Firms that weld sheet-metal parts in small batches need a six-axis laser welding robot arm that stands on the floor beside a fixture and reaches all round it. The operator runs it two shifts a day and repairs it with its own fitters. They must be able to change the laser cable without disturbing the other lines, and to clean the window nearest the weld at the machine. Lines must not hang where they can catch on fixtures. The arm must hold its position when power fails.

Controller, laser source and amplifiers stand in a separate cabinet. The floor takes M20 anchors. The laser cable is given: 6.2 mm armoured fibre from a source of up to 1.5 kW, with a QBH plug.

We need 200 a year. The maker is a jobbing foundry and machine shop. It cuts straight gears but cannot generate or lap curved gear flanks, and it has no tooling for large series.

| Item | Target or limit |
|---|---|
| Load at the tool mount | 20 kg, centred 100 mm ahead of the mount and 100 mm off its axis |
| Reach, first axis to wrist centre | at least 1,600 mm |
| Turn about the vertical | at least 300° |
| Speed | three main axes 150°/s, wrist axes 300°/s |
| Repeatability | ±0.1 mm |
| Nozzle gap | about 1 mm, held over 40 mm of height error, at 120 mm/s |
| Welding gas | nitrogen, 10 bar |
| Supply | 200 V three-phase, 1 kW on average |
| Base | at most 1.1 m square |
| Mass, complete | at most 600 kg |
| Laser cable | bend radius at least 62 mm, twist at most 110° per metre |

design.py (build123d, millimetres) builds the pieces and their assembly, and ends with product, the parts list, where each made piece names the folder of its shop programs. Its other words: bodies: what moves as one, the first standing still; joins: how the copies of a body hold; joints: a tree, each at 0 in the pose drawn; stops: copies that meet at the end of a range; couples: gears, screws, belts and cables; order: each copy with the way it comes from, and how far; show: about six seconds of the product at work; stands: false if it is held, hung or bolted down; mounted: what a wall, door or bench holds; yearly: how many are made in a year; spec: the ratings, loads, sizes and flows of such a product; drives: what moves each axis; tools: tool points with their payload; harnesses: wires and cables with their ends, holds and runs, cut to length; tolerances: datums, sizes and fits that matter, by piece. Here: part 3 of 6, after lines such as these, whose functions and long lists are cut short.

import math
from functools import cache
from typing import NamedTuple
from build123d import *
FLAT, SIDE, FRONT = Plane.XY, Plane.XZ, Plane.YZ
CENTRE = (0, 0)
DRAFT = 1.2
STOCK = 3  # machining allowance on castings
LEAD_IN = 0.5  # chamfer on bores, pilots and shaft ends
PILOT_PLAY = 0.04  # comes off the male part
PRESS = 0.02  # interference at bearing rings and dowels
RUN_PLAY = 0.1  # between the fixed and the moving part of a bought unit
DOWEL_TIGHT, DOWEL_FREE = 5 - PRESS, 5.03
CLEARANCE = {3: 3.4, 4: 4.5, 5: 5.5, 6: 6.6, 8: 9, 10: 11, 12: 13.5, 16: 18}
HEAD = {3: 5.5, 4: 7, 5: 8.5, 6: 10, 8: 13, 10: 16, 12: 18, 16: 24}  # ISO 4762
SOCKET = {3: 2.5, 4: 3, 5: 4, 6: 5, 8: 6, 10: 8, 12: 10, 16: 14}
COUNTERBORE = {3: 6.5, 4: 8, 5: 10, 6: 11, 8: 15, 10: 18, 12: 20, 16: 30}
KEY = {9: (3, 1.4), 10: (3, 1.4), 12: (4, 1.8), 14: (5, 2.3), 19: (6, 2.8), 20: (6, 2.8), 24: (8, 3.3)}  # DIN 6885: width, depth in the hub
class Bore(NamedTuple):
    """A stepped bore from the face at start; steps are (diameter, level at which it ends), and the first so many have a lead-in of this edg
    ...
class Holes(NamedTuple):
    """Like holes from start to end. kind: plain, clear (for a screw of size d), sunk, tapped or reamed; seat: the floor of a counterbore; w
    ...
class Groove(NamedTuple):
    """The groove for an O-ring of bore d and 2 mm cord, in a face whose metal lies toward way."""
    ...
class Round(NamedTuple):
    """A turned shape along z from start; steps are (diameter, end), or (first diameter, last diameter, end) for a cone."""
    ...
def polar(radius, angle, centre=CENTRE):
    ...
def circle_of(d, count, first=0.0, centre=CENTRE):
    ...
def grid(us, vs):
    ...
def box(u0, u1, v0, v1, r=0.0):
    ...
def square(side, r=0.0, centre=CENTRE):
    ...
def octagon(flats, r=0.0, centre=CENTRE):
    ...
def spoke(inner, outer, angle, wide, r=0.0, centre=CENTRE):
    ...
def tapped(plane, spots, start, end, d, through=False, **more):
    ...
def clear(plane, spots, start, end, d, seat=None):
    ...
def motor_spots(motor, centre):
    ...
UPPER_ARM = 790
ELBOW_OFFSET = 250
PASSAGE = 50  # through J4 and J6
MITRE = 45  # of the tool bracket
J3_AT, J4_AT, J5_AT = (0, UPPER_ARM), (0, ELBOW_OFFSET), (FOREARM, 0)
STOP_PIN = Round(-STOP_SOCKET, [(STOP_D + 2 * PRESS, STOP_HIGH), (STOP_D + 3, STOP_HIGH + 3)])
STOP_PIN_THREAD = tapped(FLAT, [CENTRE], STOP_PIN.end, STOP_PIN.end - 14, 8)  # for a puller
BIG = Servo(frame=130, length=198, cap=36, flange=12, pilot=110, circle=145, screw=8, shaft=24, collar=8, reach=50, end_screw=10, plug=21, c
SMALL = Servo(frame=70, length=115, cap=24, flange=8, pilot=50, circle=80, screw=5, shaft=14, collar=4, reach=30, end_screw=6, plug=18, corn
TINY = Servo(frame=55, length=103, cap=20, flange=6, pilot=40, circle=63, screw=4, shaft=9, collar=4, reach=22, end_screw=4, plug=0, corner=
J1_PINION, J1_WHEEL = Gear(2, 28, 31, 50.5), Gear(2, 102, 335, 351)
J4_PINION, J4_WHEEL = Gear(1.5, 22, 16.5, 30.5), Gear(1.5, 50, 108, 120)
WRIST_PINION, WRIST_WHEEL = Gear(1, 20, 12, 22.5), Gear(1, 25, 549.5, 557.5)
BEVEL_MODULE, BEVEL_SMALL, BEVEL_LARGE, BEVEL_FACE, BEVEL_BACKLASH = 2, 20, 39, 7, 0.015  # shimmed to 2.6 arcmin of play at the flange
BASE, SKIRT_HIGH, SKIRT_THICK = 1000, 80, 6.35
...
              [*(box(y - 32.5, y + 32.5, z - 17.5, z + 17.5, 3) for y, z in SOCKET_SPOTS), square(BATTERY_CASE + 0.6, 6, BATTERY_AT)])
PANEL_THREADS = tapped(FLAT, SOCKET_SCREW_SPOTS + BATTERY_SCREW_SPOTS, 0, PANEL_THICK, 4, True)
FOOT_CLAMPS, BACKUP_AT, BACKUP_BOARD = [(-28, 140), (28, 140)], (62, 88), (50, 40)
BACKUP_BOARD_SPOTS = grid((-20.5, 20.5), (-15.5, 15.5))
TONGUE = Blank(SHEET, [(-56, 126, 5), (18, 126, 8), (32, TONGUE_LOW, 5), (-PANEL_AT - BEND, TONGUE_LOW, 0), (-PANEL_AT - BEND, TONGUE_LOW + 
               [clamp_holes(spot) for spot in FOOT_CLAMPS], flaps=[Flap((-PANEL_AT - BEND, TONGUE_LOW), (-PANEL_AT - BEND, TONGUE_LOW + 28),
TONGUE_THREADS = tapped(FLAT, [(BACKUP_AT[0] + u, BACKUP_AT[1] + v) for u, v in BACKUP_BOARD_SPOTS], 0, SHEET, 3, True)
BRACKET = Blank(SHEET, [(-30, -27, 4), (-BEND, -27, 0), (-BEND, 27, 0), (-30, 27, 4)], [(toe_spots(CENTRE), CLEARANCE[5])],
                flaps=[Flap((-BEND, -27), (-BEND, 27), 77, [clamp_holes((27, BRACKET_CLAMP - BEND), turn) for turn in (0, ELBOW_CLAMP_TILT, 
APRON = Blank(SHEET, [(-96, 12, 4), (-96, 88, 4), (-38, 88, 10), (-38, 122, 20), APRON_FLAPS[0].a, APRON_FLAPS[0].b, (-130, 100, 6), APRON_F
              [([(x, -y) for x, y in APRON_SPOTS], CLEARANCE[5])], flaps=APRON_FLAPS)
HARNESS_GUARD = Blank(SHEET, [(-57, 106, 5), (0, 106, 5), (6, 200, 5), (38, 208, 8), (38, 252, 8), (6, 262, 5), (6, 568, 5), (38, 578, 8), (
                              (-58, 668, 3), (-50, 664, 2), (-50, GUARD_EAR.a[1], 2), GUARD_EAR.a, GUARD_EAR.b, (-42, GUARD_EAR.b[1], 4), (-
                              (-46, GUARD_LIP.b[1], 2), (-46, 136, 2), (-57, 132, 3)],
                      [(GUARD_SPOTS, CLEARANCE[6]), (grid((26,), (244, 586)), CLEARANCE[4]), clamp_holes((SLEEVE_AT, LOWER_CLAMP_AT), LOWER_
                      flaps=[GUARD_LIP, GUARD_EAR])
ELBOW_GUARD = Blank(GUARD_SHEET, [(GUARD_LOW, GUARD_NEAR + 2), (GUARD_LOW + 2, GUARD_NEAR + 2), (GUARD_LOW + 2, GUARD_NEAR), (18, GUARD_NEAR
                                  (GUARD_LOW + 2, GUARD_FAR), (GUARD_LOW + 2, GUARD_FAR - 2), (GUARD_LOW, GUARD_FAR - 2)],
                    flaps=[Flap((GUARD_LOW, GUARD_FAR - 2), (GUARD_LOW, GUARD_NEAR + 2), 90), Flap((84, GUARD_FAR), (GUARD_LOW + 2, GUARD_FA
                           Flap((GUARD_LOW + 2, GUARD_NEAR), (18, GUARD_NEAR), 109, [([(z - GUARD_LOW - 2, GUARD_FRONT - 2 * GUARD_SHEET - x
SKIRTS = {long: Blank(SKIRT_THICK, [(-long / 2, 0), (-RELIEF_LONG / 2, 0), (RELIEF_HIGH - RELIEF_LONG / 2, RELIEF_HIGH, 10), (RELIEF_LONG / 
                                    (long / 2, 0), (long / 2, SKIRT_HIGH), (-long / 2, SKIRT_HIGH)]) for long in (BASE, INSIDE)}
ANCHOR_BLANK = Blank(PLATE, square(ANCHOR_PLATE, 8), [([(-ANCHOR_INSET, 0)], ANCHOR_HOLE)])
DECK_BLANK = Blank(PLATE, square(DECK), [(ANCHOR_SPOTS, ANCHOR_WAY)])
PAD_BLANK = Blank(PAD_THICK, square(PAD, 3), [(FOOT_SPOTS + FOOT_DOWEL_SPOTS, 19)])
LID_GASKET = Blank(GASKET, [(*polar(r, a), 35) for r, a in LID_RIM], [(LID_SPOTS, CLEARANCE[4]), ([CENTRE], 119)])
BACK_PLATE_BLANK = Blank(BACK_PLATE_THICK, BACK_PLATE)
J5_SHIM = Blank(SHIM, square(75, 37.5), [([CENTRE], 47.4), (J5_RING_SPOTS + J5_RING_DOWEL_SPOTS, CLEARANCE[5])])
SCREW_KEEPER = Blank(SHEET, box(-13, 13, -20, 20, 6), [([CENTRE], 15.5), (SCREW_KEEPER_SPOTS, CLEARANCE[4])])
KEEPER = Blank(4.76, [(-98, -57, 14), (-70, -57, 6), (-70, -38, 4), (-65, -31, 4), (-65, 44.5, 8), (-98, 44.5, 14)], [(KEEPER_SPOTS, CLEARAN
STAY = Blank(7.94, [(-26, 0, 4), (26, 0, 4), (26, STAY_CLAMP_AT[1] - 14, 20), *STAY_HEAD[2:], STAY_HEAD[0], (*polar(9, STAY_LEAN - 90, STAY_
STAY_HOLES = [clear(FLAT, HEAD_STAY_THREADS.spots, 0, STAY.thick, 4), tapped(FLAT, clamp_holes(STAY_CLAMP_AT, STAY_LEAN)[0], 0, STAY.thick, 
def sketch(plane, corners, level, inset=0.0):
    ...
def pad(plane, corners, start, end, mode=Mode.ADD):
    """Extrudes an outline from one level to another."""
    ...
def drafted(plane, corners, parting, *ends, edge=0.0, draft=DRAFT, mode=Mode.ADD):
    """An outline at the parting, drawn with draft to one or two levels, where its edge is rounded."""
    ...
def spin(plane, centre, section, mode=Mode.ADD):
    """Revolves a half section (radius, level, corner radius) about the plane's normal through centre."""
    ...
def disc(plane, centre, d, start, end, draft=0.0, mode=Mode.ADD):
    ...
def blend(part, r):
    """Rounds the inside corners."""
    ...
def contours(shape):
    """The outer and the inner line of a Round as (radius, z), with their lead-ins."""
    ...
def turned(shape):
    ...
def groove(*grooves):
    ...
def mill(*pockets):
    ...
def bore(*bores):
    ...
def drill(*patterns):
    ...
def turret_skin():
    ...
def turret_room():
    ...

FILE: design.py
def make_turret():
    with BuildPart() as part:
        add(turret_skin())
        add(turret_room(), mode=Mode.SUBTRACT)
        mill(TURRET_SOLE, TURRET_TOP_FACE, TURRET_BRACKET_FACE, TURRET_APRON_FACE, TURRET_CASE_FACE, TURRET_J2_MOTOR_FACE, TURRET_J2_MARK)
        bore(TURRET_GEAR_ROOM, TURRET_MOTOR_SEAT, TURRET_REDUCER_SEAT, TURRET_J2_MOTOR_SEAT, TURRET_J1_STOP_SOCKET, TURRET_J2_STOP_SOCKET)
        drill(TURRET_CASE_THREADS, TURRET_MOTOR_THREADS, TURRET_J2_THREADS, TURRET_J2_MOTOR_THREADS)
        drill(TURRET_ZERO_HOLE, TURRET_EYE_THREAD, TURRET_LUG_THREAD, TURRET_RIDGE_THREADS, TURRET_BRACKET_THREADS, TURRET_CLAMP_THREADS, TURRET_APRON_THREADS, TURRET_TOOLING_HOLES)
        for holes in TURRET_PORTS:
            drill(*holes)
    return part.part


def beam_section(z, half, inner, outer, wide, deep):
    """The upper arm's section: widest at the parting, chamfered on the outer side."""
    lean = math.tan(math.radians(1.5))
    side = [(half - lean * (ARM_PARTING - inner), inner, 5), (half, ARM_PARTING, 0), (half - lean * (outer - deep - ARM_PARTING), outer - deep, 8), (half - wide, outer, 8)]
    return sketch(FLAT, [(x, -level, r) for x, level, r in side] + [(-x, -level, r) for x, level, r in side[::-1]], z)


@cache
def upper_arm_skin():
    with BuildPart() as part:
        loft([beam_section(*row) for row in ARM_ROWS], ruled=True)
        spin(SIDE, CENTRE, [(0, HUB_EDGE - STOCK), (HUB_R, HUB_EDGE - STOCK), (HUB_R + 1, ARM_PARTING), (HUB_R, 142, 10), (100, 149, 8), (94, HUB_RIM, 8), (0, HUB_RIM)])
        spin(SIDE, J3_AT, [(0, TIP_FACE - STOCK), (TIP_R, TIP_FACE - STOCK), (TIP_R + 1, ARM_PARTING), (TIP_R - 1, 160, 12), (54, TIP_RIM, 10), (0, TIP_RIM)])
        drafted(SIDE, J2_STOP_LUG, ARM_PARTING, HUB_EDGE - STOCK, ARM_PARTING + 4)
        drafted(SIDE, J3_STOP_LUG, ARM_PARTING, J3_CASE_FACE + 6, ARM_PARTING + 4, edge=2)
        drafted(SIDE, spoke(66, 86, 90, 20, 6, J3_AT), ARM_PARTING, TIP_FACE - STOCK, 152, edge=2)  # boss for the zero mark
        drafted(SIDE, spoke(88, 112, 14, 16, 6), ARM_PARTING, 176, edge=3, draft=2)  # lug on the hub's rim
        drafted(SIDE, DISH, BEAM_OUTER, HUB_FLOOR, edge=3, draft=2, mode=Mode.SUBTRACT)
        drafted(SIDE, [(-24, 700, 12), (24, 700, 12), (42, UPPER_ARM + 38, 36), (-42, UPPER_ARM + 38, 36)], BEAM_OUTER, TIP_FLOOR, edge=3, draft=5, mode=Mode.SUBTRACT)
        drafted(SIDE, spoke(20, 72, 270, 9, 3, J3_AT), TIP_FLOOR - 1, TIP_FLOOR + 8, draft=5)  # rib under the tip's grease plug
        disc(SIDE, polar(56, 90, J3_AT), 26, 160, TIP_RIM + 2, 5)  # round boss on the tip's rim
        disc(SIDE, CENTRE, 214, HUB_EDGE - STOCK, J2_OUTPUT - PILOT_DEEP - STOCK, 5, Mode.SUBTRACT)
        disc(SIDE, CENTRE, 32, HUB_FLOOR - 1, ARM_HUB_PORT.start, 5)
        for angle in CRANK_ANGLES:  # ribs and bosses over the reducer's cranks
            drafted(SIDE, spoke(13, 52, angle, 8), HUB_FLOOR - 1, HUB_FLOOR + 5, draft=5)
            disc(SIDE, polar(CRANK_R, angle), 26, HUB_FLOOR - 1, CRANK_BOSS, 5)
        for spot in GUARD_SPOTS:
            disc(SIDE, spot, 24, BEAM_OUTER - 2, GUARD_AT + STOCK, 10)
    return part.part


@cache
def upper_arm_room():
    with BuildPart() as part:
        loft([beam_section(*row) for row in ARM_ROOM_ROWS], ruled=True)
        for spot in CORE_HOLES:
            disc(SIDE, spot, CORE_PLUG - 2 * STOCK, ARM_PARTING, BEAM_INNER - 1, 2)
    return part.part


def make_upper_arm():
    with BuildPart() as part:
        add(upper_arm_skin())
        add(upper_arm_room(), mode=Mode.SUBTRACT)
        mill(ARM_HUB_FACE, ARM_GATE_FLAT, ARM_TIP_FACE, ARM_GUARD_FACE, *ARM_MARKS)
        bore(ARM_HUB_SEAT, ARM_TIP_SEAT, *ARM_PLUG_SEATS)
        drill(ARM_HUB_HOLES, ARM_BOSS_THREADS, ARM_TIP_THREADS, ARM_HUB_PORT, ARM_TIP_PORT, ARM_GUARD_THREADS)
    return part.part

def gearbox_section(x, flats):
    """An octagon whose top and bottom rise a little to the parting."""
    corners = octagon(flats, 8, J4_AT)
    top, under = (-ELBOW_PARTING, ELBOW_OFFSET + flats / 2 + 1, 0), (-ELBOW_PARTING, ELBOW_OFFSET - flats / 2 - 1, 0)
    return sketch(FRONT, [*corners[:2], top, *corners[2:6], under, *corners[6:]], x)


@cache
def elbow_skin():
    with BuildPart() as part:
        loft([gearbox_section(x, flats) for x, flats in ((GEARBOX_REAR - STOCK, GEARBOX), (168, GEARBOX), (GEARBOX_FRONT + STOCK, 160))], ruled=True)
        drafted(SIDE, CHEEK, ELBOW_PARTING, J3_CASE_FACE - 2, edge=6)
        drafted(SIDE, box(86, 198, 70, 215, 12), ELBOW_PARTING, 77, edge=4)  # neck
        blend(part, 6)
        drafted(SIDE, [(40, 90, 4), (100, 90, 4), (100, 138, 4)], ELBOW_PARTING, 70)  # gusset
        drafted(SIDE, box(88, 194, GEARBOX_UNDER - 6, 226, 8), ELBOW_PARTING, -82, edge=3)  # pad for the gear case
        for x0, x1 in ((102, 138), (150, 186)):
            drafted(SIDE, box(x0, x1, 106, 184, 7), 90, 48, edge=3, draft=3, mode=Mode.SUBTRACT)
        for x, top in EQUIPMENT_PADS:
            drafted(SIDE, box(x - 11, x + 11, 70, top, 4), ELBOW_PARTING, 68, edge=2)
        drafted(SIDE, box(86, 148, 326, ELBOW_FILL_PORT.start, 3), ELBOW_PARTING, -26)  # two pads on top
        drafted(SIDE, box(86, 124, 326, ELBOW_FILL_PORT.start, 3), ELBOW_PARTING, 32)
        drafted(SIDE, [(168, 92, 4), (194, 108, 4), (214, 74, 4), (184, 54, 4)], ELBOW_PARTING, J3_CASE_FACE - 0.5, edge=2)  # slanted pad
        for spot in CHEEK_BOSSES:
            disc(SIDE, spot, 15, J3_CASE_FACE - 6, J3_CASE_FACE + STOCK, 5)
        disc(SIDE, CENTRE, J3_CASE + 6, J3_CASE_FACE - 6, J3_CASE_FACE + STOCK, 5)
        disc(SIDE, J3_STOP_AT, 42, J3_CASE_FACE - 6, J3_CASE_FACE + STOCK, 5)
        disc(SIDE, CENTRE, J3_CASE + 6, ELBOW_PARTING, J3_MOTOR_FACE - STOCK, 5)
        spin(SIDE, CENTRE, [(0, 43), (60, 43, 4), (62, 90), (0, 90)], Mode.SUBTRACT)
    return part.part


@cache
def elbow_room():
    with BuildPart() as part:
        spin(FRONT, J4_AT, [(0, GEARBOX_REAR - STOCK), (GEARBOX_ROOM / 2, GEARBOX_REAR - STOCK), (GEARBOX_ROOM / 2, ELBOW_REAR_SEAT.start, 3), (49, ELBOW_REAR_SEAT.start),
                            (49, GEARBOX_FRONT + STOCK), (0, GEARBOX_FRONT + STOCK)])
        drafted(SIDE, CHEEK_POCKET, ELBOW_PARTING, 46, edge=3, draft=2)
    return part.part


def make_elbow_housing():
    with BuildPart() as part:
        add(elbow_skin())
        add(elbow_room(), mode=Mode.SUBTRACT)
        mill(ELBOW_CASE_FACE, ELBOW_MOTOR_FACE, ELBOW_REAR_FACE, ELBOW_FRONT_FACE, ELBOW_CASE_PAD, ELBOW_J3_MARK, ELBOW_J4_MARK)
        bore(ELBOW_REDUCER_SEAT, ELBOW_REAR_SEAT, ELBOW_FRONT_SEAT, ELBOW_STOP_SOCKET, ELBOW_PAD_RELIEF)
        drill(ELBOW_CASE_HOLES, ELBOW_BRACKET_THREADS, ELBOW_MOTOR_THREADS, ELBOW_GUARD_THREADS, ELBOW_COVER_THREADS, ELBOW_BOSS_THREADS, ELBOW_SIDE_THREADS, *ELBOW_EQUIPMENT_THREADS)
        drill(ELBOW_PINION_WAY, ELBOW_OIL_WAY, *ELBOW_PAD_THREADS, ELBOW_PAD_DOWELS, ELBOW_SIGHT_PORT, ELBOW_FILL_PORT, *ELBOW_J3_PORT)
    return part.part


def forearm_corners(flank=FLANK, back=BACK, belly=BELLY, crown=CROWN, flank_r=FLANK_R, back_r=BACK_R, parting=0):
    """The section of forearm and wrist arm, with draft to both sides of the parting."""
    a, b = (math.tan(math.radians(DRAFT)) * run for run in (flank - parting, back + parting))
    return [(-flank, belly + a, flank_r), (-parting, belly, 0), (back, belly + b, back_r), (back, crown - b, back_r), (-parting, crown, 0), (-flank, crown - a, flank_r)]


def swelling(neck, full, start):
    """Sections that pass in an S from the neck to the full forearm."""
    shares = [k / 8 for k in range(9)]
    return [sketch(FRONT, forearm_corners(*(a + (b - a) * t * t * (3 - 2 * t) for a, b in zip(neck, full))), start + (SWELL_TO - start) * t) for t in shares]


@cache
def forearm_body():
    """Forearm and motor cover as one shape."""
    with BuildPart() as part:
        loft(swelling((NECK, NECK, -NECK, NECK, 40, 40), (FLANK, BACK, BELLY, CROWN, FLANK_R, BACK_R), SWELL_FROM))
        pad(FRONT, forearm_corners(), SWELL_TO, FOREARM_FRONT + STOCK)
    return part.part


@cache
def forearm_skin():
    with BuildPart() as part:
        add(forearm_body())
        collar = [(FOREARM_REAR - STOCK, 132), (244, 132), (284, 106)]
        loft([sketch(FRONT, [*octagon(flats, 10)[:2], (0, flats / 2 + 0.6), *octagon(flats, 10)[2:6], (0, -flats / 2 - 0.6), *octagon(flats, 10)[6:]], x) for x, flats in collar], ruled=True)
        drafted(SIDE, box(428, FOREARM_FRONT + STOCK, CROWN - 8, FOREARM_PAD_TOP, 1.5), 0, -20, BAY_FACE - 4)
        drafted(SIDE, box(BAY_REAR + 1, 620, -140, 120), FLANK + 10, BAY_FACE + STOCK, mode=Mode.SUBTRACT)
    return part.part


@cache
def forearm_room():
    full = (BAY_FACE - 8, BACK - 7, BAY_LOW + 2, BAY_HIGH - 2, 8, 20)
    with BuildPart() as part:
        loft(swelling((36, 36, -36, 36, 30, 30), full, 260))
        pad(FRONT, forearm_corners(*full), SWELL_TO, 507)
        disc(FRONT, CENTRE, PASSAGE - 2 * STOCK, FOREARM_REAR - STOCK, FOREARM_FRONT + STOCK)
        pad(SIDE, BAY_WINDOW, 30, BAY_FACE + STOCK)
    return part.part


def make_forearm():
    with BuildPart() as part:
        add(forearm_skin())
        add(forearm_room(), mode=Mode.SUBTRACT)
        mill(FOREARM_REAR_FACE, FOREARM_FRONT_FACE, FOREARM_BAY_FACE, FOREARM_MARK)
        bore(FOREARM_PILOT, FOREARM_PIPE_SEAT)
        groove(*FOREARM_GROOVES)
        drill(FOREARM_REAR_THREADS, FOREARM_FRONT_THREADS, FOREARM_DOWELS, FOREARM_BAY_THREADS, FOREARM_PAD_THREADS)
    return part.part


@cache
def motor_cover_skin():
    with BuildPart() as part:
        add(forearm_body())
        drafted(SIDE, box(BAY_REAR - 2, FOREARM_FRONT + 2, -140, 120), BAY_FACE - STOCK, FLANK + 10, mode=Mode.INTERSECT)
    return part.part


@cache
def motor_cover_room():
    with BuildPart() as part:
        drafted(SIDE, box(335, 570, BAY_LOW - 1, BAY_HIGH + 1, 24), BAY_FACE - STOCK, FLANK - 6, edge=18, draft=2)
    return part.part


def make_motor_cover():
    with BuildPart() as part:
        add(motor_cover_skin())
        add(motor_cover_room(), mode=Mode.SUBTRACT)
        mill(MOTOR_COVER_FACE, *MOTOR_COVER_ENDS, *MOTOR_COVER_NOTCHES)
        drill(MOTOR_COVER_HOLES, MOTOR_COVER_REAR_HOLES)
    return part.part


@cache
def wrist_arm_skin():
    with BuildPart() as part:
        pad(FRONT, forearm_corners(flank=LIMB_PARTING + 10, belly=BELLY + 3, crown=CROWN - 0.5, flank_r=8, parting=LIMB_PARTING), 500, 640)  # boss round the pipe
        drafted(SIDE, box(400, BOSS_FRONT + 5, -200, 200), LIMB_PARTING, -BACK - 1, FLANK, mode=Mode.INTERSECT)
        drafted(SIDE, LIMB, LIMB_PARTING, LIMB_INNER + 1)
        drafted(SIDE, LIMB, LIMB_PARTING, FLANK, edge=FLANK_R - 1)
        band = [(-FLANK - LIMB_BAND, BELLY + 3, FLANK_R - 2), (-LIMB_PARTING, BELLY + 2), (-LIMB_PARTING, CROWN - 1), (-FLANK - LIMB_BAND, CROWN - 2, FLANK_R - 2)]
        loft([sketch(FRONT, band, x, inset) for x, inset in ((500, 0), (LIMB_BAND_FRONT, 0), (LIMB_BAND_FRONT + 4, 4))], ruled=True)
        for z in (-59, 37):  # gussets
            loft([sketch(SIDE, box(BOSS_FRONT - 10, x, z - half, z + half, 3), level) for x, half, level in ((735, 8, LIMB_INNER + 6), (BOSS_FRONT + 22, 7, 35))])
        disc(SIDE, J5_AT, 124, LIMB_INNER + 2, LIMB_INNER - STOCK + 1, 10)
        drafted(SIDE, box(WRIST_REAR - 6, 1000, -200, 200), LIMB_PARTING, -BACK - 1, FLANK + LIMB_BAND + 1, mode=Mode.INTERSECT)
        pad(LID, LIMB_LID_FACE.corners, STOCK, 40, Mode.SUBTRACT)
        spin(SIDE, J5_AT, [(0, LIMB_PARTING + 1), (54, LIMB_PARTING + 1, 4), (56, FLANK), (0, FLANK)], Mode.SUBTRACT)
    return part.part


@cache
def wrist_arm_room():
    with BuildPart() as part:
        disc(FRONT, CENTRE, 54 - 2 * STOCK, WRIST_REAR - 8, BOSS_FRONT + 8)
        spin(FRONT, CENTRE, [(0, 555), (36, 555, 6), (36, 591, 6), (0, 591)])
        drafted(FRONT, LIMB_SUMP, WRIST_REAR - 8, BOSS_FRONT - 10, edge=4, draft=1)
    return part.part


def make_wrist_arm():
    with BuildPart() as part:
        add(wrist_arm_skin())
        add(wrist_arm_room(), mode=Mode.SUBTRACT)
        mill(LIMB_REAR_FACE, LIMB_BOSS_FACE, LIMB_INNER_FACE, LIMB_LID_FACE, LIMB_GEAR_ROOM, LIMB_MARK)
        bore(LIMB_PIPE_SEAT, LIMB_GEAR_WELL, *LIMB_SHAFT_BORES)
        drill(LIMB_BOLT_HOLES, LIMB_DOWELS, LIMB_PLATE_THREADS, LIMB_KEEPER_THREADS, LIMB_RETAINER_THREADS, LIMB_LID_THREADS, LIMB_TOP_THREAD)
        for holes in LIMB_PORTS:
            drill(*holes)
    return part.part


def teardrop(level, grow=0.0):
    return Face(Wire([Edge.make_spline([Vector(*polar(r + grow, a), level) for r, a in LID_RIM], periodic=True, parameters=list(range(25)))]))


@cache
def wrist_cover_skin():
    flat = Face(Wire([Edge.make_spline([LID_UPRIGHT.from_local_coords((*polar(LID_FLAT, a, (-4, -3)), LID_TOP)) for a in range(0, 360, 15)], periodic=True, parameters=list(range(25)))]))
    with BuildPart() as part:
        loft([teardrop(-STOCK, 0.3), teardrop(3.5), flat], ruled=True)
        drafted(FLAT, box(44, LID_R + 1, -18, 22, 4), -STOCK, 16, edge=2, draft=3)  # flat pad in front
    return part.part


@cache
def wrist_cover_room():
    with BuildPart() as part:
        spin(LID_UPRIGHT, CENTRE, [(0, 70), (58, 70), (55, 86), (41, 98, 3), (0, 98)])
    return part.part


def make_wrist_cover():
    with BuildPart() as part:
        add(wrist_cover_skin())
        add(wrist_cover_room(), mode=Mode.SUBTRACT)
        mill(LID_FACE)
        drill(LID_HOLES, LID_PORT)
    return part.part


@cache
def wrist_housing_skin():
    with BuildPart() as part:
        spin(FRONT, CENTRE, [(0, BARREL_REAR - 3), (BARREL / 2, BARREL_REAR + 2, 6), (BARREL / 2, BARREL_FRONT + 5), (0, BARREL_FRONT + 5)])
        spin(SIDE, CENTRE, [(0, 26), (39, 29, 5), (39, WRIST_FLOOR + 5), (0, WRIST_FLOOR + 5)])
        drafted(FLAT, box(-60, BARREL_FRONT + STOCK, -WRIST_FLOOR - STOCK, 60), 0, -60, 60, mode=Mode.INTERSECT)
        blend(part, 3)
        disc(FLAT, HOUSING_PORT.spots[0], 26, 44, HOUSING_PORT.start, 5)
    return part.part


def make_wrist_housing():
    seat, shoulder = CROSS_ROLLER[0] / 2, SEAL_SLEEVE.start
    with BuildPart() as part:
        add(wrist_housing_skin())
        mill(HOUSING_FRONT_FACE, HOUSING_HUB_FACE, HOUSING_MARK)
        spin(SIDE, CENTRE, [(45, shoulder), (seat, shoulder), (seat, HUB_FACE - LEAD_IN), (seat - LEAD_IN, HUB_FACE), (45, HUB_FACE)], Mode.SUBTRACT)
        bore(HOUSING_J6_SEAT, HOUSING_CROSS_SEAT)
        drill(HOUSING_FRONT_THREADS, HOUSING_HUB_THREADS, HOUSING_HUB_DOWEL, HOUSING_PORT)
    return part.part


# ---------------------------------------------------------------- base and sheet metal


def cut_and_fold(blank):
    t = blank.thick
    pad(FLAT, blank.corners, 0, t)
    for window in blank.windows:
        pad(FLAT, window, 0, t, Mode.SUBTRACT)
    drill(*(Holes(FLAT, spots, t, 0, d, "plain") for spots, d in blank.holes))
    for flap in blank.flaps:
        a, along = Vector(flap.a), (Vector(flap.b) - Vector(flap.a)).normalized()
        out, sense = along.cross(Vector(0, 0, 1)), math.copysign(1, flap.angle)
        bend = Axis(a + Vector(0, 0, t / 2 + sense * 1.5 * t), -along * sense)
        revolve(sketch(Plane(a, x_dir=along, z_dir=out), box(0, math.dist(flap.a, flap.b), 0, t), 0), bend, abs(flap.angle))
        normal = out * math.sin(math.radians(flap.angle)) - Vector(0, 0, math.cos(math.radians(flap.angle)))
        wall = Plane(bend.position + normal * (sense * 1.5 * t - t / 2), x_dir=along, z_dir=normal)
        pad(wall, flap.corners, 0, t)
        drill(*(Holes(wall, spots, t, 0, d, "plain") for spots, d in flap.holes))


def make_long_skirt():
    with BuildPart() as part:
        cut_and_fold(SKIRTS[BASE])
    return part.part


def make_short_skirt():
    with BuildPart() as part:
        cut_and_fold(SKIRTS[INSIDE])
    return part.part


def make_anchor_plate():
    with BuildPart() as part:
        cut_and_fold(ANCHOR_BLANK)
    return part.part


def make_side_beam():
    with BuildPart() as part:
        with BuildSketch(FRONT):
            RectangleRounded(BEAM_WIDE, BEAM_HIGH, 2 * BEAM_WALL)
            RectangleRounded(BEAM_WIDE - 2 * BEAM_WALL, BEAM_HIGH - 2 * BEAM_WALL, BEAM_WALL, mode=Mode.SUBTRACT)
        extrude(amount=INSIDE / 2, both=True)
    return part.part


def make_cross_beam():
    with BuildPart() as part:
        Box(CROSS_BEAM_LONG, BEAM_HIGH, BEAM_HIGH)
    return part.part


def make_deck():
    with BuildPart() as part:
        cut_and_fold(DECK_BLANK)
        chamfer(part.faces().sort_by(Axis.Z)[-1].outer_wire().edges(), DECK_CHAMFER)
        bore(*DECK_CAP_SEATS)
        drill(DECK_THREADS, DECK_DOWELS)
    return part.part


def make_pad():
    with BuildPart() as part:
        cut_and_fold(PAD_BLANK)
        drill(PAD_BRACKET_THREADS)
    return part.part


def make_connector_panel():
    with BuildPart() as part:
        cut_and_fold(PANEL)
        drill(PANEL_THREADS)
    return part.part


def make_clamp_carrier():
    with BuildPart() as part:
        cut_and_fold(TONGUE)
        drill(TONGUE_THREADS)
    return part.part


def make_cable_bracket():
    with BuildPart() as part:
        cut_and_fold(BRACKET)
    return part.part


def make_apron():
    with BuildPart() as part:
        cut_and_fold(APRON)
    return part.part


def make_harness_guard():
    with BuildPart() as part:
        cut_and_fold(HARNESS_GUARD)
    return part.part


def make_elbow_guard():
    with BuildPart() as part:
        cut_and_fold(ELBOW_GUARD)
    return part.part


def make_wrist_cover_gasket():
    with BuildPart() as part:
        cut_and_fold(LID_GASKET)
    return part.part


def make_bracket_plate():
    with BuildPart() as part:
        cut_and_fold(BACK_PLATE_BLANK)
        drill(BACK_PLATE_THREADS)
    return part.part


def make_keeper_plate():
    with BuildPart() as part:
        cut_and_fold(KEEPER)
    return part.part


def make_j5_shim():
    with BuildPart() as part:
        cut_and_fold(J5_SHIM)
    return part.part


def make_screw_keeper():
    with BuildPart() as part:
        cut_and_fold(SCREW_KEEPER)
    return part.part


def make_fibre_stay():
    with BuildPart() as part:
        cut_and_fold(STAY)
        drill(*STAY_HOLES)
    return part.part


def make_bracket_tube():
    with BuildPart() as part:
        with BuildSketch(FRONT.offset(-TUBE_D)):
            Circle(TUBE_D / 2)
            Circle(TUBE_D / 2 - TUBE_WALL, mode=Mode.SUBTRACT)
        extrude(amount=TUBE_D + TUBE_LONG)
        split(bisect_by=FRONT.rotated((0, MITRE, 0)))
    return part.part


# ---------------------------------------------------------------- gears

PRESSURE_ANGLE = math.radians(20)

def half_tooth(module, teeth, backlash, r):
    """Half the angle, in degrees, that an involute tooth spans at radius r."""
    pitch = module * teeth / 2
    roll = math.acos(min(1, pitch * math.cos(PRESSURE_ANGLE) / r))
    return math.degrees((math.pi * module / 2 - backlash) / (2 * pitch) + math.tan(PRESSURE_ANGLE) - PRESSURE_ANGLE - math.tan(roll) + roll)


def gap_flank(module, teeth, backlash, under):
    """One flank of the gap that lies on +x, from so many modules under the pitch circle to past the tip."""
    pitch = module * teeth / 2
    root, top = pitch - under * module, pitch + 1.2 * module
    low = max(root, pitch * math.cos(PRESSURE_ANGLE))
    radii = [root] * (low > root) + [low + (top - low) * (k / 4) ** 1.5 for k in range(5)]
    return [polar(r, 180 / teeth - half_tooth(module, teeth, backlash, r)) for r in radii]


def gap_face(flank, trough=0.0):
    """The gap between two flanks, with a flat root or a rounded trough of this depth."""
    sides, (root, half) = [[(x, side * y) for x, y in flank] for side in (1, -1)], flank[0]
    floor = Edge.make_spline([Vector(root - trough * v, half * u) for u, v in circle_of(2, 16)[:9]]) if trough else Edge.make_line(sides[0][0], sides[1][0])
    edges = [Edge.make_spline([Vector(p) for p in side[-5:]]) for side in sides] + [Edge.make_line(*side[:2]) for side in sides if len(side) > 5]
    return Face(Wire(edges + [floor, Edge.make_line(sides[0][-1], sides[1][-1])]))


def hob(gear):
    """Cuts the gaps, so that a tooth stands on +x."""
    gap = Solid.extrude(Pos(0, 0, gear.start) * gap_face(gap_flank(gear.module, gear.teeth, gear.backlash, 1.25)), (0, 0, gear.end - gear.start))
    add([Rot(0, 0, 360 * (k + 0.5) / gear.teeth) * gap for k in range(gear.teeth)], mode=Mode.SUBTRACT)


def keyway(d, start, end):
    wide, deep = KEY[d]
    pad(FLAT, box(0, d / 2 + deep, -wide / 2, wide / 2), start, end, Mode.SUBTRACT)


BEVEL_CONE = BEVEL_MODULE * math.hypot(BEVEL_SMALL, BEVEL_LARGE) / 2  # from the apex to the heel
BEVEL_TOE = 1 - BEVEL_FACE / BEVEL_CONE


def bevel_point(teeth, mate, above, share=1.0):
    """(radius, z) of a point so many modules above the pitch cone, at a share of the way from the apex to the heel."""
    cone = math.atan2(teeth, mate)
    return share * BEVEL_MODULE * (teeth / 2 + above * math.cos(cone)), share * BEVEL_MODULE * (mate / 2 - above * math.sin(cone))


def bevel_gap(teeth, mate, share=1.0):
    """The first gap's section square to the pitch cone."""
    cone = math.atan2(teeth, mate)
    plane = Plane((0, 0, share * BEVEL_CONE / math.cos(cone)), x_dir=(math.cos(cone), 0, -math.sin(cone)), z_dir=(math.sin(cone), 0, math.cos(cone)))
    flank = gap_flank(share * BEVEL_MODULE, teeth / math.cos(cone), share * BEVEL_BACKLASH, 1)
    return Rot(0, 0, 180 / teeth) * (plane * gap_face(flank, 0.2 * share * BEVEL_MODULE)).outer_wire()


def cut_bevel_teeth(teeth, mate):
    gap = Solid.make_loft([bevel_gap(teeth, mate, share) for share in (BEVEL_TOE - 0.08, 1.06)], ruled=True)
    add([Rot(0, 0, 360 * k / teeth) * gap for k in range(teeth)], mode=Mode.SUBTRACT)


def bevel_pinion_blank():
    toe, heel = bevel_point(BEVEL_SMALL, BEVEL_LARGE, 1, BEVEL_TOE), bevel_point(BEVEL_SMALL, BEVEL_LARGE, 1)
    return Round(round(toe[1], 1), [(round(2 * toe[0], 1), round(2 * heel[0], 1), round(heel[1], 1)), (round(2 * heel[0], 1), 40), *CROSS_SHAFT], edge=0.3)


def bevel_ring_blank():
    toe, heel = bevel_point(BEVEL_LARGE, BEVEL_SMALL, 1, BEVEL_TOE), bevel_point(BEVEL_LARGE, BEVEL_SMALL, 1)
    return Round(round(toe[1], 1), [(round(2 * toe[0], 1), round(2 * heel[0], 1), round(heel[1], 1)), (round(2 * heel[0], 1), 25), (SEAL_TRACK + 2, BEVEL_RING_SEAT)],
                 [(64, 20), (FLANGE_TUBE, BEVEL_RING_SEAT)], 0.3)


def make_centre_gear():
    with BuildPart() as part:
        turned(CENTRE_GEAR)
        drill(CENTRE_GEAR_HOLES)
        hob(J1_WHEEL)
    return part.part


def make_j1_pinion():
    with BuildPart() as part:
        turned(J1_PINION_BLANK)
        keyway(BIG.shaft, J1_PINION_BLANK.start, J1_PINION_BLANK.end)
        hob(J1_PINION)
    return part.part


def make_j4_pinion():
    with BuildPart() as part:
        turned(J4_PINION_BLANK)
        keyway(SMALL.shaft, J4_PINION_BLANK.start, J4_PINION_BLANK.end)
        hob(J4_PINION)
    return part.part


def make_j4_wheel():
    with BuildPart() as part:
        turned(J4_WHEEL_BLANK)
        keyway(12, J4_WHEEL_BLANK.start, J4_WHEEL_BLANK.end)
        hob(J4_WHEEL)
    return part.part


def make_wrist_pinion():
    with BuildPart() as part:
        turned(WRIST_PINION_BLANK)
        keyway(TINY.shaft, WRIST_PINION_BLANK.start, WRIST_PINION_BLANK.end)
        hob(WRIST_PINION)
    return part.part


def make_wrist_wheel():
    with BuildPart() as part:
        turned(WRIST_WHEEL_BLANK)
        keyway(10, WRIST_WHEEL_BLANK.start, WRIST_WHEEL_BLANK.end)
        hob(WRIST_WHEEL)
    return part.part


def make_bevel_pinion():
    with BuildPart() as part:
        turned(bevel_pinion_blank())
        mill(CROSS_SHAFT_KEYSEAT)
        drill(CROSS_SHAFT_THREAD)
        cut_bevel_teeth(BEVEL_SMALL, BEVEL_LARGE)
    return part.part


def make_bevel_ring():
    with BuildPart() as part:
        turned(bevel_ring_blank())
        drill(BEVEL_RING_THREADS)
        cut_bevel_teeth(BEVEL_LARGE, BEVEL_SMALL)
    return part.part


# ---------------------------------------------------------------- turned pieces


def make_cable_pipe():
    with BuildPart() as part:
        turned(CABLE_PIPE)
        drill(CABLE_PIPE_HOLES)
    return part.part


def make_spindle():
    with BuildPart() as part:
        turned(SPINDLE)
        drill(SPINDLE_HOLES)
    return part.part


def make_spindle_spacer():
    with BuildPart() as part:
        turned(SPINDLE_SPACER)
    return part.part


def make_forearm_pipe():
    with BuildPart() as part:
        turned(FOREARM_PIPE)
    return part.part


def make_bearing_tube():
    with BuildPart() as part:
        turned(BEARING_TUBE)
    return part.part


def make_shaft_sleeve():
    with BuildPart() as part:
        turned(SHAFT_SLEEVE)
    return part.part


def make_needle_spacer():
    with BuildPart() as part:
        turned(NEEDLE_SPACER)
    return part.part


def make_j5_retainer():
    with BuildPart() as part:
        turned(J5_RETAINER)
        drill(J5_RETAINER_HOLES)
    return part.part


def make_j6_retainer():
    with BuildPart() as part:
        turned(J6_RETAINER)
        mill(J6_RETAINER_MARK)
        drill(J6_RETAINER_HOLES)
    return part.part


def make_tool_flange():
    with BuildPart() as part:
        turned(FLANGE)
        mill(FLANGE_MARK)
        drill(FLANGE_HOLES, FLANGE_THREADS, FLANGE_DOWEL)
    return part.part


def make_bracket_disc():
    with BuildPart() as part:
        turned(ADAPTER)
        drill(ADAPTER_HOLES, ADAPTER_DOWEL)
    return part.part


def make_stop_pin():
    with BuildPart() as part:
        turned(STOP_PIN)
        drill(STOP_PIN_THREAD)
    return part.part


def make_seal_sleeve():
    with BuildPart() as part:
        turned(SEAL_SLEEVE)
    return part.part


def make_lens_ring():
    with BuildPart() as part:
        turned(LENS_RING)
        drill(LENS_RING_HOLES)
    return part.part


def make_lens_spacer():
    with BuildPart() as part:
        turned(LENS_SPACER)
    return part.part


def make_collimator():
    with BuildPart() as part:
        turned(COLLIMATOR)
        mill(COLLIMATOR_FLAT)
    return part.part


def make_focus_ring():
    with BuildPart() as part:
        turned(FOCUS_RING)
    return part.part


def make_cone_nut():
    with BuildPart() as part:
        turned(CONE_NUT)
    return part.part


def make_nozzle():
    with BuildPart() as part:
        turned(NOZZLE)
    return part.part


def make_nozzle_cone():
    with BuildPart() as part:
        turned(CONE)
    return part.part


# ---------------------------------------------------------------- milled pieces and boards


def make_stop_horn():
    with BuildPart() as part:
        pad(FRONT, STOP_HORN, PANEL_AT, PANEL_AT + HORN_THICK)
        drill(HORN_HOLES)
    return part.part


def make_gearbox_cover():
    with BuildPart() as part:
        pad(FRONT, GEARBOX_COVER, GEARBOX_REAR - COVER_THICK, GEARBOX_REAR)
        disc(FRONT, J4_AT, COVER_BOSS, GEARBOX_REAR, COVER_INSIDE)
        bore(GEARBOX_COVER_SEAT)
        groove(GEARBOX_COVER_GROOVE)
        drill(GEARBOX_COVER_HOLES, GEARBOX_COVER_THREADS)
    return part.part


def make_gear_case():
    with BuildPart() as part:
        pad(FLAT, GEAR_CASE, GEAR_CASE_UNDER, GEARBOX_UNDER)
        bore(GEAR_CASE_WHEEL_ROOM, GEAR_CASE_UPPER_SEAT)
        mill(GEAR_CASE_PINION_ROOM)
        groove(GEAR_CASE_GROOVE)
        drill(GEAR_CASE_HOLES, GEAR_CASE_THREADS, GEAR_CASE_DOWELS, GEAR_CASE_PLATE_DOWELS, GEAR_CASE_OIL_WAYS)
    return part.part


def make_j4_motor_plate():
    with BuildPart() as part:
        pad(FLAT, GEAR_CASE, J4_MOTOR_FACE, GEAR_CASE_UNDER)
        bore(J4_PLATE_SEAT)
        drill(J4_PLATE_HOLES, J4_PLATE_THREADS, J4_PLATE_DOWELS, J4_PLATE_DRAIN)
    return part.part


def make_wrist_motor_plate():
    with BuildPart() as part:
        pad(FRONT, forearm_corners(), FOREARM_FRONT, WRIST_REAR)
        bore(*WRIST_PLATE_SEATS)
        drill(*WRIST_PLATE_HOLES, WRIST_PLATE_THREADS)
    return part.part


def make_slide_frame():
    with BuildPart() as part:
        pad(FRONT, SLIDE_FACE, SLIDE_BACK, SLIDE_FRONT)
        mill(SLIDE_BED, SLIDE_SLOT, SLIDE_FRONT_WINDOW, SLIDE_SIDE_WINDOW)
        bore(SLIDE_MOTOR_SEAT, SLIDE_BEARING_SEAT, SLIDE_NUT_WAY)
        drill(SLIDE_MOTOR_THREADS, SLIDE_KEEPER_THREADS, SLIDE_RAIL_THREADS, SLIDE_HOLES, SLIDE_SWITCH_THREADS, SLIDE_TIE_THREAD)
    return part.part


def make_carriage():
    with BuildPart() as part:
        pad(FLAT, CARRIAGE_PLAN, CARRIAGE_LOW, CARRIAGE_TOP)
        mill(*CARRIAGE_REBATES)
        drill(CARRIAGE_NUT_SEAT, CARRIAGE_NUT_THREADS, CARRIAGE_HOLES, CARRIAGE_HEAD_THREADS)
    return part.part


def make_head_body():
    with BuildPart() as part:
        pad(FRONT, HEAD_FACE, HEAD_BACK, HEAD_FRONT)
        chamfer(part.edges().filter_by(Axis.Z), HEAD_CHAMFER)
        mill(HEAD_SLOT)
        chamfer(part.faces().sort_by(Axis.X)[-1].inner_wires()[0].edges(), LEAD_IN)
        bore(HEAD_UPPER_BORE, HEAD_CONE_SEAT)
        groove(HEAD_GROOVE)
        drill(HEAD_LOWER_THREAD._replace(through=True), HEAD_BEAM_WAY, HEAD_UPPER_WAY, HEAD_HOLES, HEAD_DRAWER_THREADS)
        drill(HEAD_GAS_PORT, HEAD_LOCK_THREAD, *HEAD_CENTRING_THREADS, HEAD_STAY_THREADS, HEAD_SENSOR_THREADS)
    return part.part


def make_window_drawer():
    with BuildPart() as part:
        pad(FRONT, DRAWER_SECTION, HEAD_BACK, HEAD_FRONT)
        pad(FRONT, DRAWER_FRONT, HEAD_FRONT, HEAD_FRONT + DRAWER_GRIP)
        bore(DRAWER_SEAT)
        groove(DRAWER_GROOVE)
        drill(DRAWER_THREAD._replace(through=True))
    return part.part


def make_sensor_cover():
    with BuildPart() as part:
        pad(SIDE, SENSOR_COVER, -HEAD_HALF, -HEAD_HALF - SENSOR_HIGH)
        mill(SENSOR_ROOM, SENSOR_CABLE_WAY)
        drill(SENSOR_COVER_HOLES, SENSOR_GLAND_THREAD)
    return part.part


def make_sensor_board():
    with BuildPart() as part:
        with BuildSketch():
            Rectangle(*SENSOR_BOARD)
            with Locations(*SENSOR_BOARD_SPOTS):
                Circle(1.6, mode=Mode.SUBTRACT)
        extrude(amount=BOARD_THICK)
    return part.part


def make_backup_board():
    with BuildPart() as part:
        with BuildSketch():
            Rectangle(*BACKUP_BOARD)
            with Locations(*BACKUP_BOARD_SPOTS):
                Circle(1.6, mode=Mode.SUBTRACT)
        extrude(amount=BOARD_THICK)
    return part.part


# ---------------------------------------------------------------- bought parts

J1_CARRIER_THREADS = tapped(FLAT, J1_CARRIER_SPOTS, FOOT_SEAT - PILOT_DEEP, FOOT_SEAT + 17, 12)
J1_CASE_HOLES = clear(FLAT, J1_CASE_SPOTS, FOOT_SEAT + 2, TURRET_UNDER, 10, seat=TURRET_UNDER - 24)
J1_INPUT_THREADS = tapped(FLAT, CENTRE_GEAR_HOLES.spots, J1_WHEEL.start, J1_WHEEL.start - 11, 6, True)
J2_CASE_HOLES = clear(FLAT, J2_CASE_SPOTS, J2_CASE_FACE + J2_RIM, J2_CASE_FACE, 10)
J2_CARRIER_THREADS = tapped(FLAT, J2_CARRIER_SPOTS, J2_OUTPUT, J2_OUTPUT - 23, 10)

J3_CASE_THREADS = tapped(FLAT, J3_CASE_SPOTS, J3_CASE_FACE, J3_CASE_FACE + J3_RIM, 6, True)
J3_CARRIER_HOLES = clear(FLAT, J3_CARRIER_SPOTS, 44, J3_OUTPUT, 8, seat=J3_OUTPUT - 45)
J4_RING_HOLES = clear(FLAT, SPINDLE_SPOTS, J4_RING_BACK, J4_RING_SEAT, 8, seat=134)
J5_RING_HOLES = Holes(FLAT, J5_RING_SPOTS, 72, J5_RING_SEAT, 5, "sunk")
J5_RING_DOWEL = Holes(FLAT, J5_RING_DOWEL_SPOTS, J5_RING_HOLES.start, J5_RING_SEAT, DOWEL_FREE, "reamed")
J6_RING_HOLE = Holes(FLAT, [CENTRE], 96, 88.5, 6, "sunk")
J2_INPUT_END, J3_INPUT_END = 120, 93
J4_KEY_AT, J4_KEY_LONG = 116, 10
J4_SHAFT_TURN, J5_SHAFT_TURN, J6_SHAFT_TURN = 90 + 180 / J4_WHEEL.teeth, J5_MOTOR_ANGLE + 180 / WRIST_WHEEL.teeth, 180 / WRIST_WHEEL.teeth
RAIL_HOLES = clear(FRONT, SLIDE_RAIL_THREADS.spots, RAIL_AT + 10, RAIL_AT, 3, seat=RAIL_AT + 5.5)
BLOCK_THREADS = tapped(FRONT, CARRIAGE_HOLES.spots, BLOCK_TOP, BLOCK_TOP - 5, 3)
BALL_NUT_HOLES = clear(FLAT, CARRIAGE_NUT_THREADS.spots, CARRIAGE_LOW - 4, CARRIAGE_LOW, 3)
CELL_SPOTS, BATTERY_CAP_THREAD = grid((-13.7, 13.7), (-13.7, 13.7)), tapped(FLAT, [CENTRE], -4, 8, 4)
REAR_SOCKETS = [((0, -8), 15), ((0, 10), 11)]  # M12 power and M8, both sealed
J1_CARRIER_GROOVE, J2_CARRIER_GROOVE, J3_CARRIER_GROOVE = Groove(76, FOOT_SEAT - PILOT_DEEP, 1), Groove(48, J2_OUTPUT, -1), Groove(100, J3_OUTPUT, -1)
PLUG_THREAD, GLASS_THREAD = 12, 8


def hexagon(flats):
    return circle_of(flats / math.cos(math.pi / 6), 6)


def key_on(d, start, end):
    wide, deep = KEY[d]
    pad(FRONT, box(-wide / 2, wide / 2, start, end, wide / 2), d / 2 - 1.5, d / 2 + deep - 0.2)


@cache
def make_screw(standard, d, length):
    with BuildPart() as part:
        if standard == "ISO10642":
            spin(FLAT, CENTRE, [(0, -length), (d / 2, -length), (d / 2, -0.62 * d), (1.12 * d, 0), (0, 0)])
            pad(FLAT, hexagon(0.63 * d), 0, -0.4 * d, Mode.SUBTRACT)
        elif standard == "ISO4026":
            turned(Round(-length, [(d, 0)], edge=0.12 * d))
            pad(FLAT, hexagon(d / 2), 0, -0.6 * d, Mode.SUBTRACT)
        elif standard == "ISO4027":
            turned(Round(-length, [(CONE_POINT, d, (d - CONE_POINT) / 2 - length), (d, 0)], edge=0.12 * d))
            pad(FLAT, hexagon(d / 2), 0, -0.6 * d, Mode.SUBTRACT)
        else:
            spin(FLAT, CENTRE, [(0, -length), (d / 2, -length), (d / 2, 0), (HEAD[d] / 2, 0), (HEAD[d] / 2, 0.9 * d), (HEAD[d] / 2 - 0.09 * d, d), (0, d)])
            pad(FLAT, hexagon(SOCKET[d]), d, 0.45 * d, Mode.SUBTRACT)
    return part.part


@cache
def make_ring(inner, outer, high):
    """A washer, spacer or window."""
    with BuildPart() as part:
        spin(FLAT, CENTRE, box(inner / 2, outer / 2, 0, high))
    return part.part


def make_nut(d, flats, high):
    with BuildPart() as part:
        pad(FLAT, hexagon(flats), 0, high)
        Hole(d / 2)
    return part.part


def make_bearing_nut(d, outer, high):
    with BuildPart() as part:
        spin(FLAT, CENTRE, box(d / 2, outer / 2, 0, high))
        for spot in circle_of(outer, 4):
            pad(FLAT, square(outer / 6, 0, spot), 0, high, Mode.SUBTRACT)
    return part.part


def make_pin(d, length):
    with BuildPart() as part:
        turned(Round(0, [(d, length)], edge=0.1 * d))
    return part.part


def make_diamond_pin():
    """Relieved along the line to the round dowel, so that it only stops the foot from turning."""
    (d, length), (x, y) = FOOT_DOWEL, FOOT_DOWEL_SPOTS[0]
    with BuildPart() as part:
        add(make_pin(d, length))
        disc(FLAT, CENTRE, d + 4, FOOT_DOWEL_SUNK, FOOT_DOWEL_SUNK + 16)  # collar, shut in between deck and foot
        for side in (-30, 30, 150, 210):
            pad(FLAT, spoke(0.32 * d, d, math.degrees(math.atan2(y, x)) + side, d, 0), length - 22, length, Mode.SUBTRACT)
    return part.part


def make_key(side, length):
    with BuildPart() as part:
        pad(FRONT, box(-side / 2, side / 2, -length / 2, length / 2, side / 2), 0, side)
    return part.part


def make_o_ring(d):
    with BuildPart() as part:
        Torus(d / 2 + 1, 1)
    return part.part


@cache
def make_inner_ring(d, outer, wide):
    with BuildPart() as part:
        turned(Round(0, [(d + 0.32 * (outer - d), wide)], [(d, wide)], 0.3))
    return part.part


@cache
def make_outer_ring(d, outer, wide):
    """With the rolling elements and their cage, which stand back from the faces."""
    cage, race = (d + 0.32 * (outer - d) + RUN_PLAY) / 2, (d + 0.7 * (outer - d)) / 2
    with BuildPart() as part:
        spin(FLAT, CENTRE, [(race, 0), (outer / 2, 0), (outer / 2, wide), (race, wide), (race, wide - 0.3), (cage, wide - 0.3), (cage, 0.3), (race, 0.3)])
    return part.part


def ball_track(play=0.0):
    """The room in which the balls of a pinion bearing run; they carry its preload from ring to ring."""
    d, outer, wide = PINION_BEARING
    with BuildPart() as part, Locations((0, 0, wide / 2)):
        Torus((d + outer) / 4, (PINION_BALL + play) / 2)
    return part.part


def make_pinion_bearing_inner():
    with BuildPart() as part:
        add(make_inner_ring(*PINION_BEARING))
        add(ball_track(RUN_PLAY), mode=Mode.SUBTRACT)
    return part.part


def make_pinion_bearing_outer():
    with BuildPart() as part:
        add(make_outer_ring(*PINION_BEARING))
        add(ball_track())
    return part.part


def make_seal(d, outer, wide):
    """A lip seal; its lip presses on the shaft and its rubber jacket on the bore."""
    lip, jacket = d / 2 - 0.15, outer / 2 + 0.08
    with BuildPart() as part:
        spin(FLAT, CENTRE, [(d / 2 + 0.6, 0), (jacket, 0), (jacket, wide), (d / 2 + 0.6, wide), (lip, 0.6 * wide), (lip, 0.4 * wide)])
    return part.part


def socket_levels(motor):
    """Where the power and the encoder socket lie along a motor."""
    return 24 - motor.length, -motor.length - motor.cap / 2


@cache
def make_stator(motor):
    half, flat = motor.frame / 2, motor.frame / 2 - motor.corner
    side = [(flat, -half), (half, -flat), (half, flat), (flat, half)]
    with BuildPart() as part:
        pad(FLAT, [(hand * x, hand * y, 3) for hand in (1, -1) for x, y in side], -motor.length, -motor.flange)
        if flat > motor.corner:  # flutes for the screws
            drill(Holes(FLAT, motor_spots(motor, CENTRE), -motor.length, -motor.flange, COUNTERBORE[motor.screw] + 1, "plain"))
        if motor.plug:
            pad(FRONT, square(motor.plug + 8, 3, (0, socket_levels(motor)[0])), half, half + 4)
            disc(FRONT, (0, socket_levels(motor)[0]), motor.plug, half, half + 8)
        pad(FLAT, square(motor.frame, 0.09 * motor.frame), -motor.flange, 0)
        turned(Round(-1, [(motor.pilot - PILOT_PLAY, min(motor.collar - 1, 5))]))
        drill(clear(FLAT, motor_spots(motor, CENTRE), -motor.flange, 0, motor.screw))
        spin(FLAT, CENTRE, rotor_section(motor, RUN_PLAY / 2), Mode.SUBTRACT)
        groove(Groove(motor.pilot + 5, 0, -1))
    return part.part


def rotor_section(motor, play=0.0):
    """Journals and magnet drum."""
    journal, drum = (motor.shaft + motor.collar * 0.75) / 2 + play, 0.3 * motor.frame + play
    rear, front = -0.72 * motor.length - play, -motor.flange - 6 + play
    return [(0, 4 - motor.length - play), (journal, 4 - motor.length - play), (journal, rear), (drum, rear), (drum, front), (journal, front), (journal, motor.collar), (0, motor.collar)]


def shaft_thread(motor):
    return tapped(FLAT, [CENTRE], motor.reach, motor.reach - 2.4 * motor.end_screw, motor.end_screw)


@cache
def make_rotor(motor):
    with BuildPart() as part:
        spin(FLAT, CENTRE, rotor_section(motor))
        turned(Round(0, [(motor.shaft - 0.02, motor.reach)]))
        key_on(motor.shaft, motor.collar + 2, motor.reach - 2)
        drill(shaft_thread(motor))
    return part.part


def cap_width(motor):
    return 0.41 * motor.frame + 27


@cache
def make_encoder(motor):
    with BuildPart() as part:
        pad(FLAT, octagon(0.6 * motor.frame + 20, 4), -motor.length, -motor.length - motor.cap / 6)
        drafted(FLAT, octagon(cap_width(motor), 12), -motor.length - motor.cap / 6, -motor.length - motor.cap, edge=3, draft=3)
        if motor.plug:
            disc(FRONT, (0, socket_levels(motor)[1]), 11, 0, cap_width(motor) / 2 + 8)
        else:
            for spot, d in REAR_SOCKETS:
                disc(FLAT, spot, d, -motor.length, -motor.length - motor.cap - 3)
    return part.part


def reducer_carrier(d, start, end):
    """The carrier with the races of its two main bearings."""
    turned(Round(start, [(d - PILOT_PLAY, start + 12), (d + 10, end - 14), (d - PILOT_PLAY, end)]))


def reducer_room(d, start, end):
    outer, inner = contours(Round(start - 1, [(d + RUN_PLAY, start + 12 - RUN_PLAY / 2), (d + 10 + RUN_PLAY, end - 14 + RUN_PLAY / 2), (d + RUN_PLAY, end + 2)], edge=0))
    spin(FLAT, CENTRE, outer + inner[::-1], Mode.SUBTRACT)


def make_j1_case():
    with BuildPart() as part:
        turned(Round(J1_CASE_HOLES.start, [(J1_CASE, TURRET_UNDER), (J1_SPIGOT - PILOT_PLAY, TURRET_UNDER + 7)], edge=1))
        reducer_room(J1_CARRIER, FOOT_SEAT - PILOT_DEEP, TURRET_UNDER + 6)
        drill(J1_CASE_HOLES)
        groove(Groove(J1_SPIGOT + 1, TURRET_UNDER, -1))
    return part.part


def make_j1_carrier():
    with BuildPart() as part:
        reducer_carrier(J1_CARRIER, FOOT_SEAT - PILOT_DEEP, TURRET_UNDER + 6)
        bore(Bore(FLAT, CENTRE, TURRET_UNDER + 6, [(96, 290), (73, FOOT_SEAT - PILOT_DEEP)]))
        drill(J1_CARRIER_THREADS)
        groove(J1_CARRIER_GROOVE)
    return part.part


def make_j1_input():
    with BuildPart() as part:
        turned(Round(290 + RUN_PLAY / 2, [(96 - RUN_PLAY, J1_INPUT_THREADS.end), (124, J1_WHEEL.start), (82 - PILOT_PLAY, CENTRE_BEARING_AT - 0.5), (80 + PRESS, CENTRE_BEARING_AT + 10)], [(73, CENTRE_BEARING_AT + 10)]))
        drill(J1_INPUT_THREADS)
    return part.part


def make_j2_case():
    with BuildPart() as part:
        turned(Round(40, [(J2_SPIGOT - PILOT_PLAY, J2_CASE_FACE), (J2_CASE, J2_CASE_FACE + J2_RIM), (J2_SPIGOT, J2_OUTPUT - 6)], edge=1))
        reducer_room(J2_CARRIER, 38, J2_OUTPUT)
        drill(J2_CASE_HOLES)
        groove(Groove(J2_SPIGOT + 2, J2_CASE_FACE, 1))
    return part.part


def make_j2_carrier():
    with BuildPart() as part:
        reducer_carrier(J2_CARRIER, 38, J2_OUTPUT)
        bore(Bore(FLAT, CENTRE, 38, [(44, 54), (28.4, J2_OUTPUT)]))
        drill(J2_CARRIER_THREADS)
        groove(J2_CARRIER_GROOVE)
    return part.part


def make_j3_case():
    with BuildPart() as part:
        turned(Round(46, [(J3_SPIGOT - PILOT_PLAY, J3_CASE_FACE), (J3_CASE, J3_CASE_FACE + J3_RIM)], edge=1))
        reducer_room(J3_CARRIER, J3_CARRIER_HOLES.start, J3_OUTPUT)
        drill(J3_CASE_THREADS)
        groove(Groove(J3_SPIGOT + 2, J3_CASE_FACE, 1))
    return part.part


def make_j3_carrier():
    with BuildPart() as part:
        reducer_carrier(J3_CARRIER, J3_CARRIER_HOLES.start, J3_OUTPUT)
        bore(Bore(FLAT, CENTRE, J3_CARRIER_HOLES.start, [(36, 56), (20.4, J3_OUTPUT)]))
        drill(J3_CARRIER_HOLES)
        groove(J3_CARRIER_GROOVE)
    return part.part


def make_input_gear(motor, sleeve, stem, end):
    with BuildPart() as part:
        turned(Round(motor.collar, [(sleeve, motor.reach + 8), (stem, end)], [(motor.shaft, motor.reach + 1), (CLEARANCE[motor.end_screw], end)]))
        keyway(motor.shaft, motor.collar, motor.reach + 1)
    return part.part


def hypoid_gap(gear, play=0.0):
    """The section of a gap as (across, depth under the tips)."""
    half, lean = gear.lead / gear.starts / 4 + play, math.tan(PRESSURE_ANGLE)
    return [(side * (half + lean * (gear.deep / 2 - depth)), depth) for side, depth in ((-1, -0.1), (-1, gear.deep + 0.2), (1, gear.deep + 0.2), (1, -0.1))]
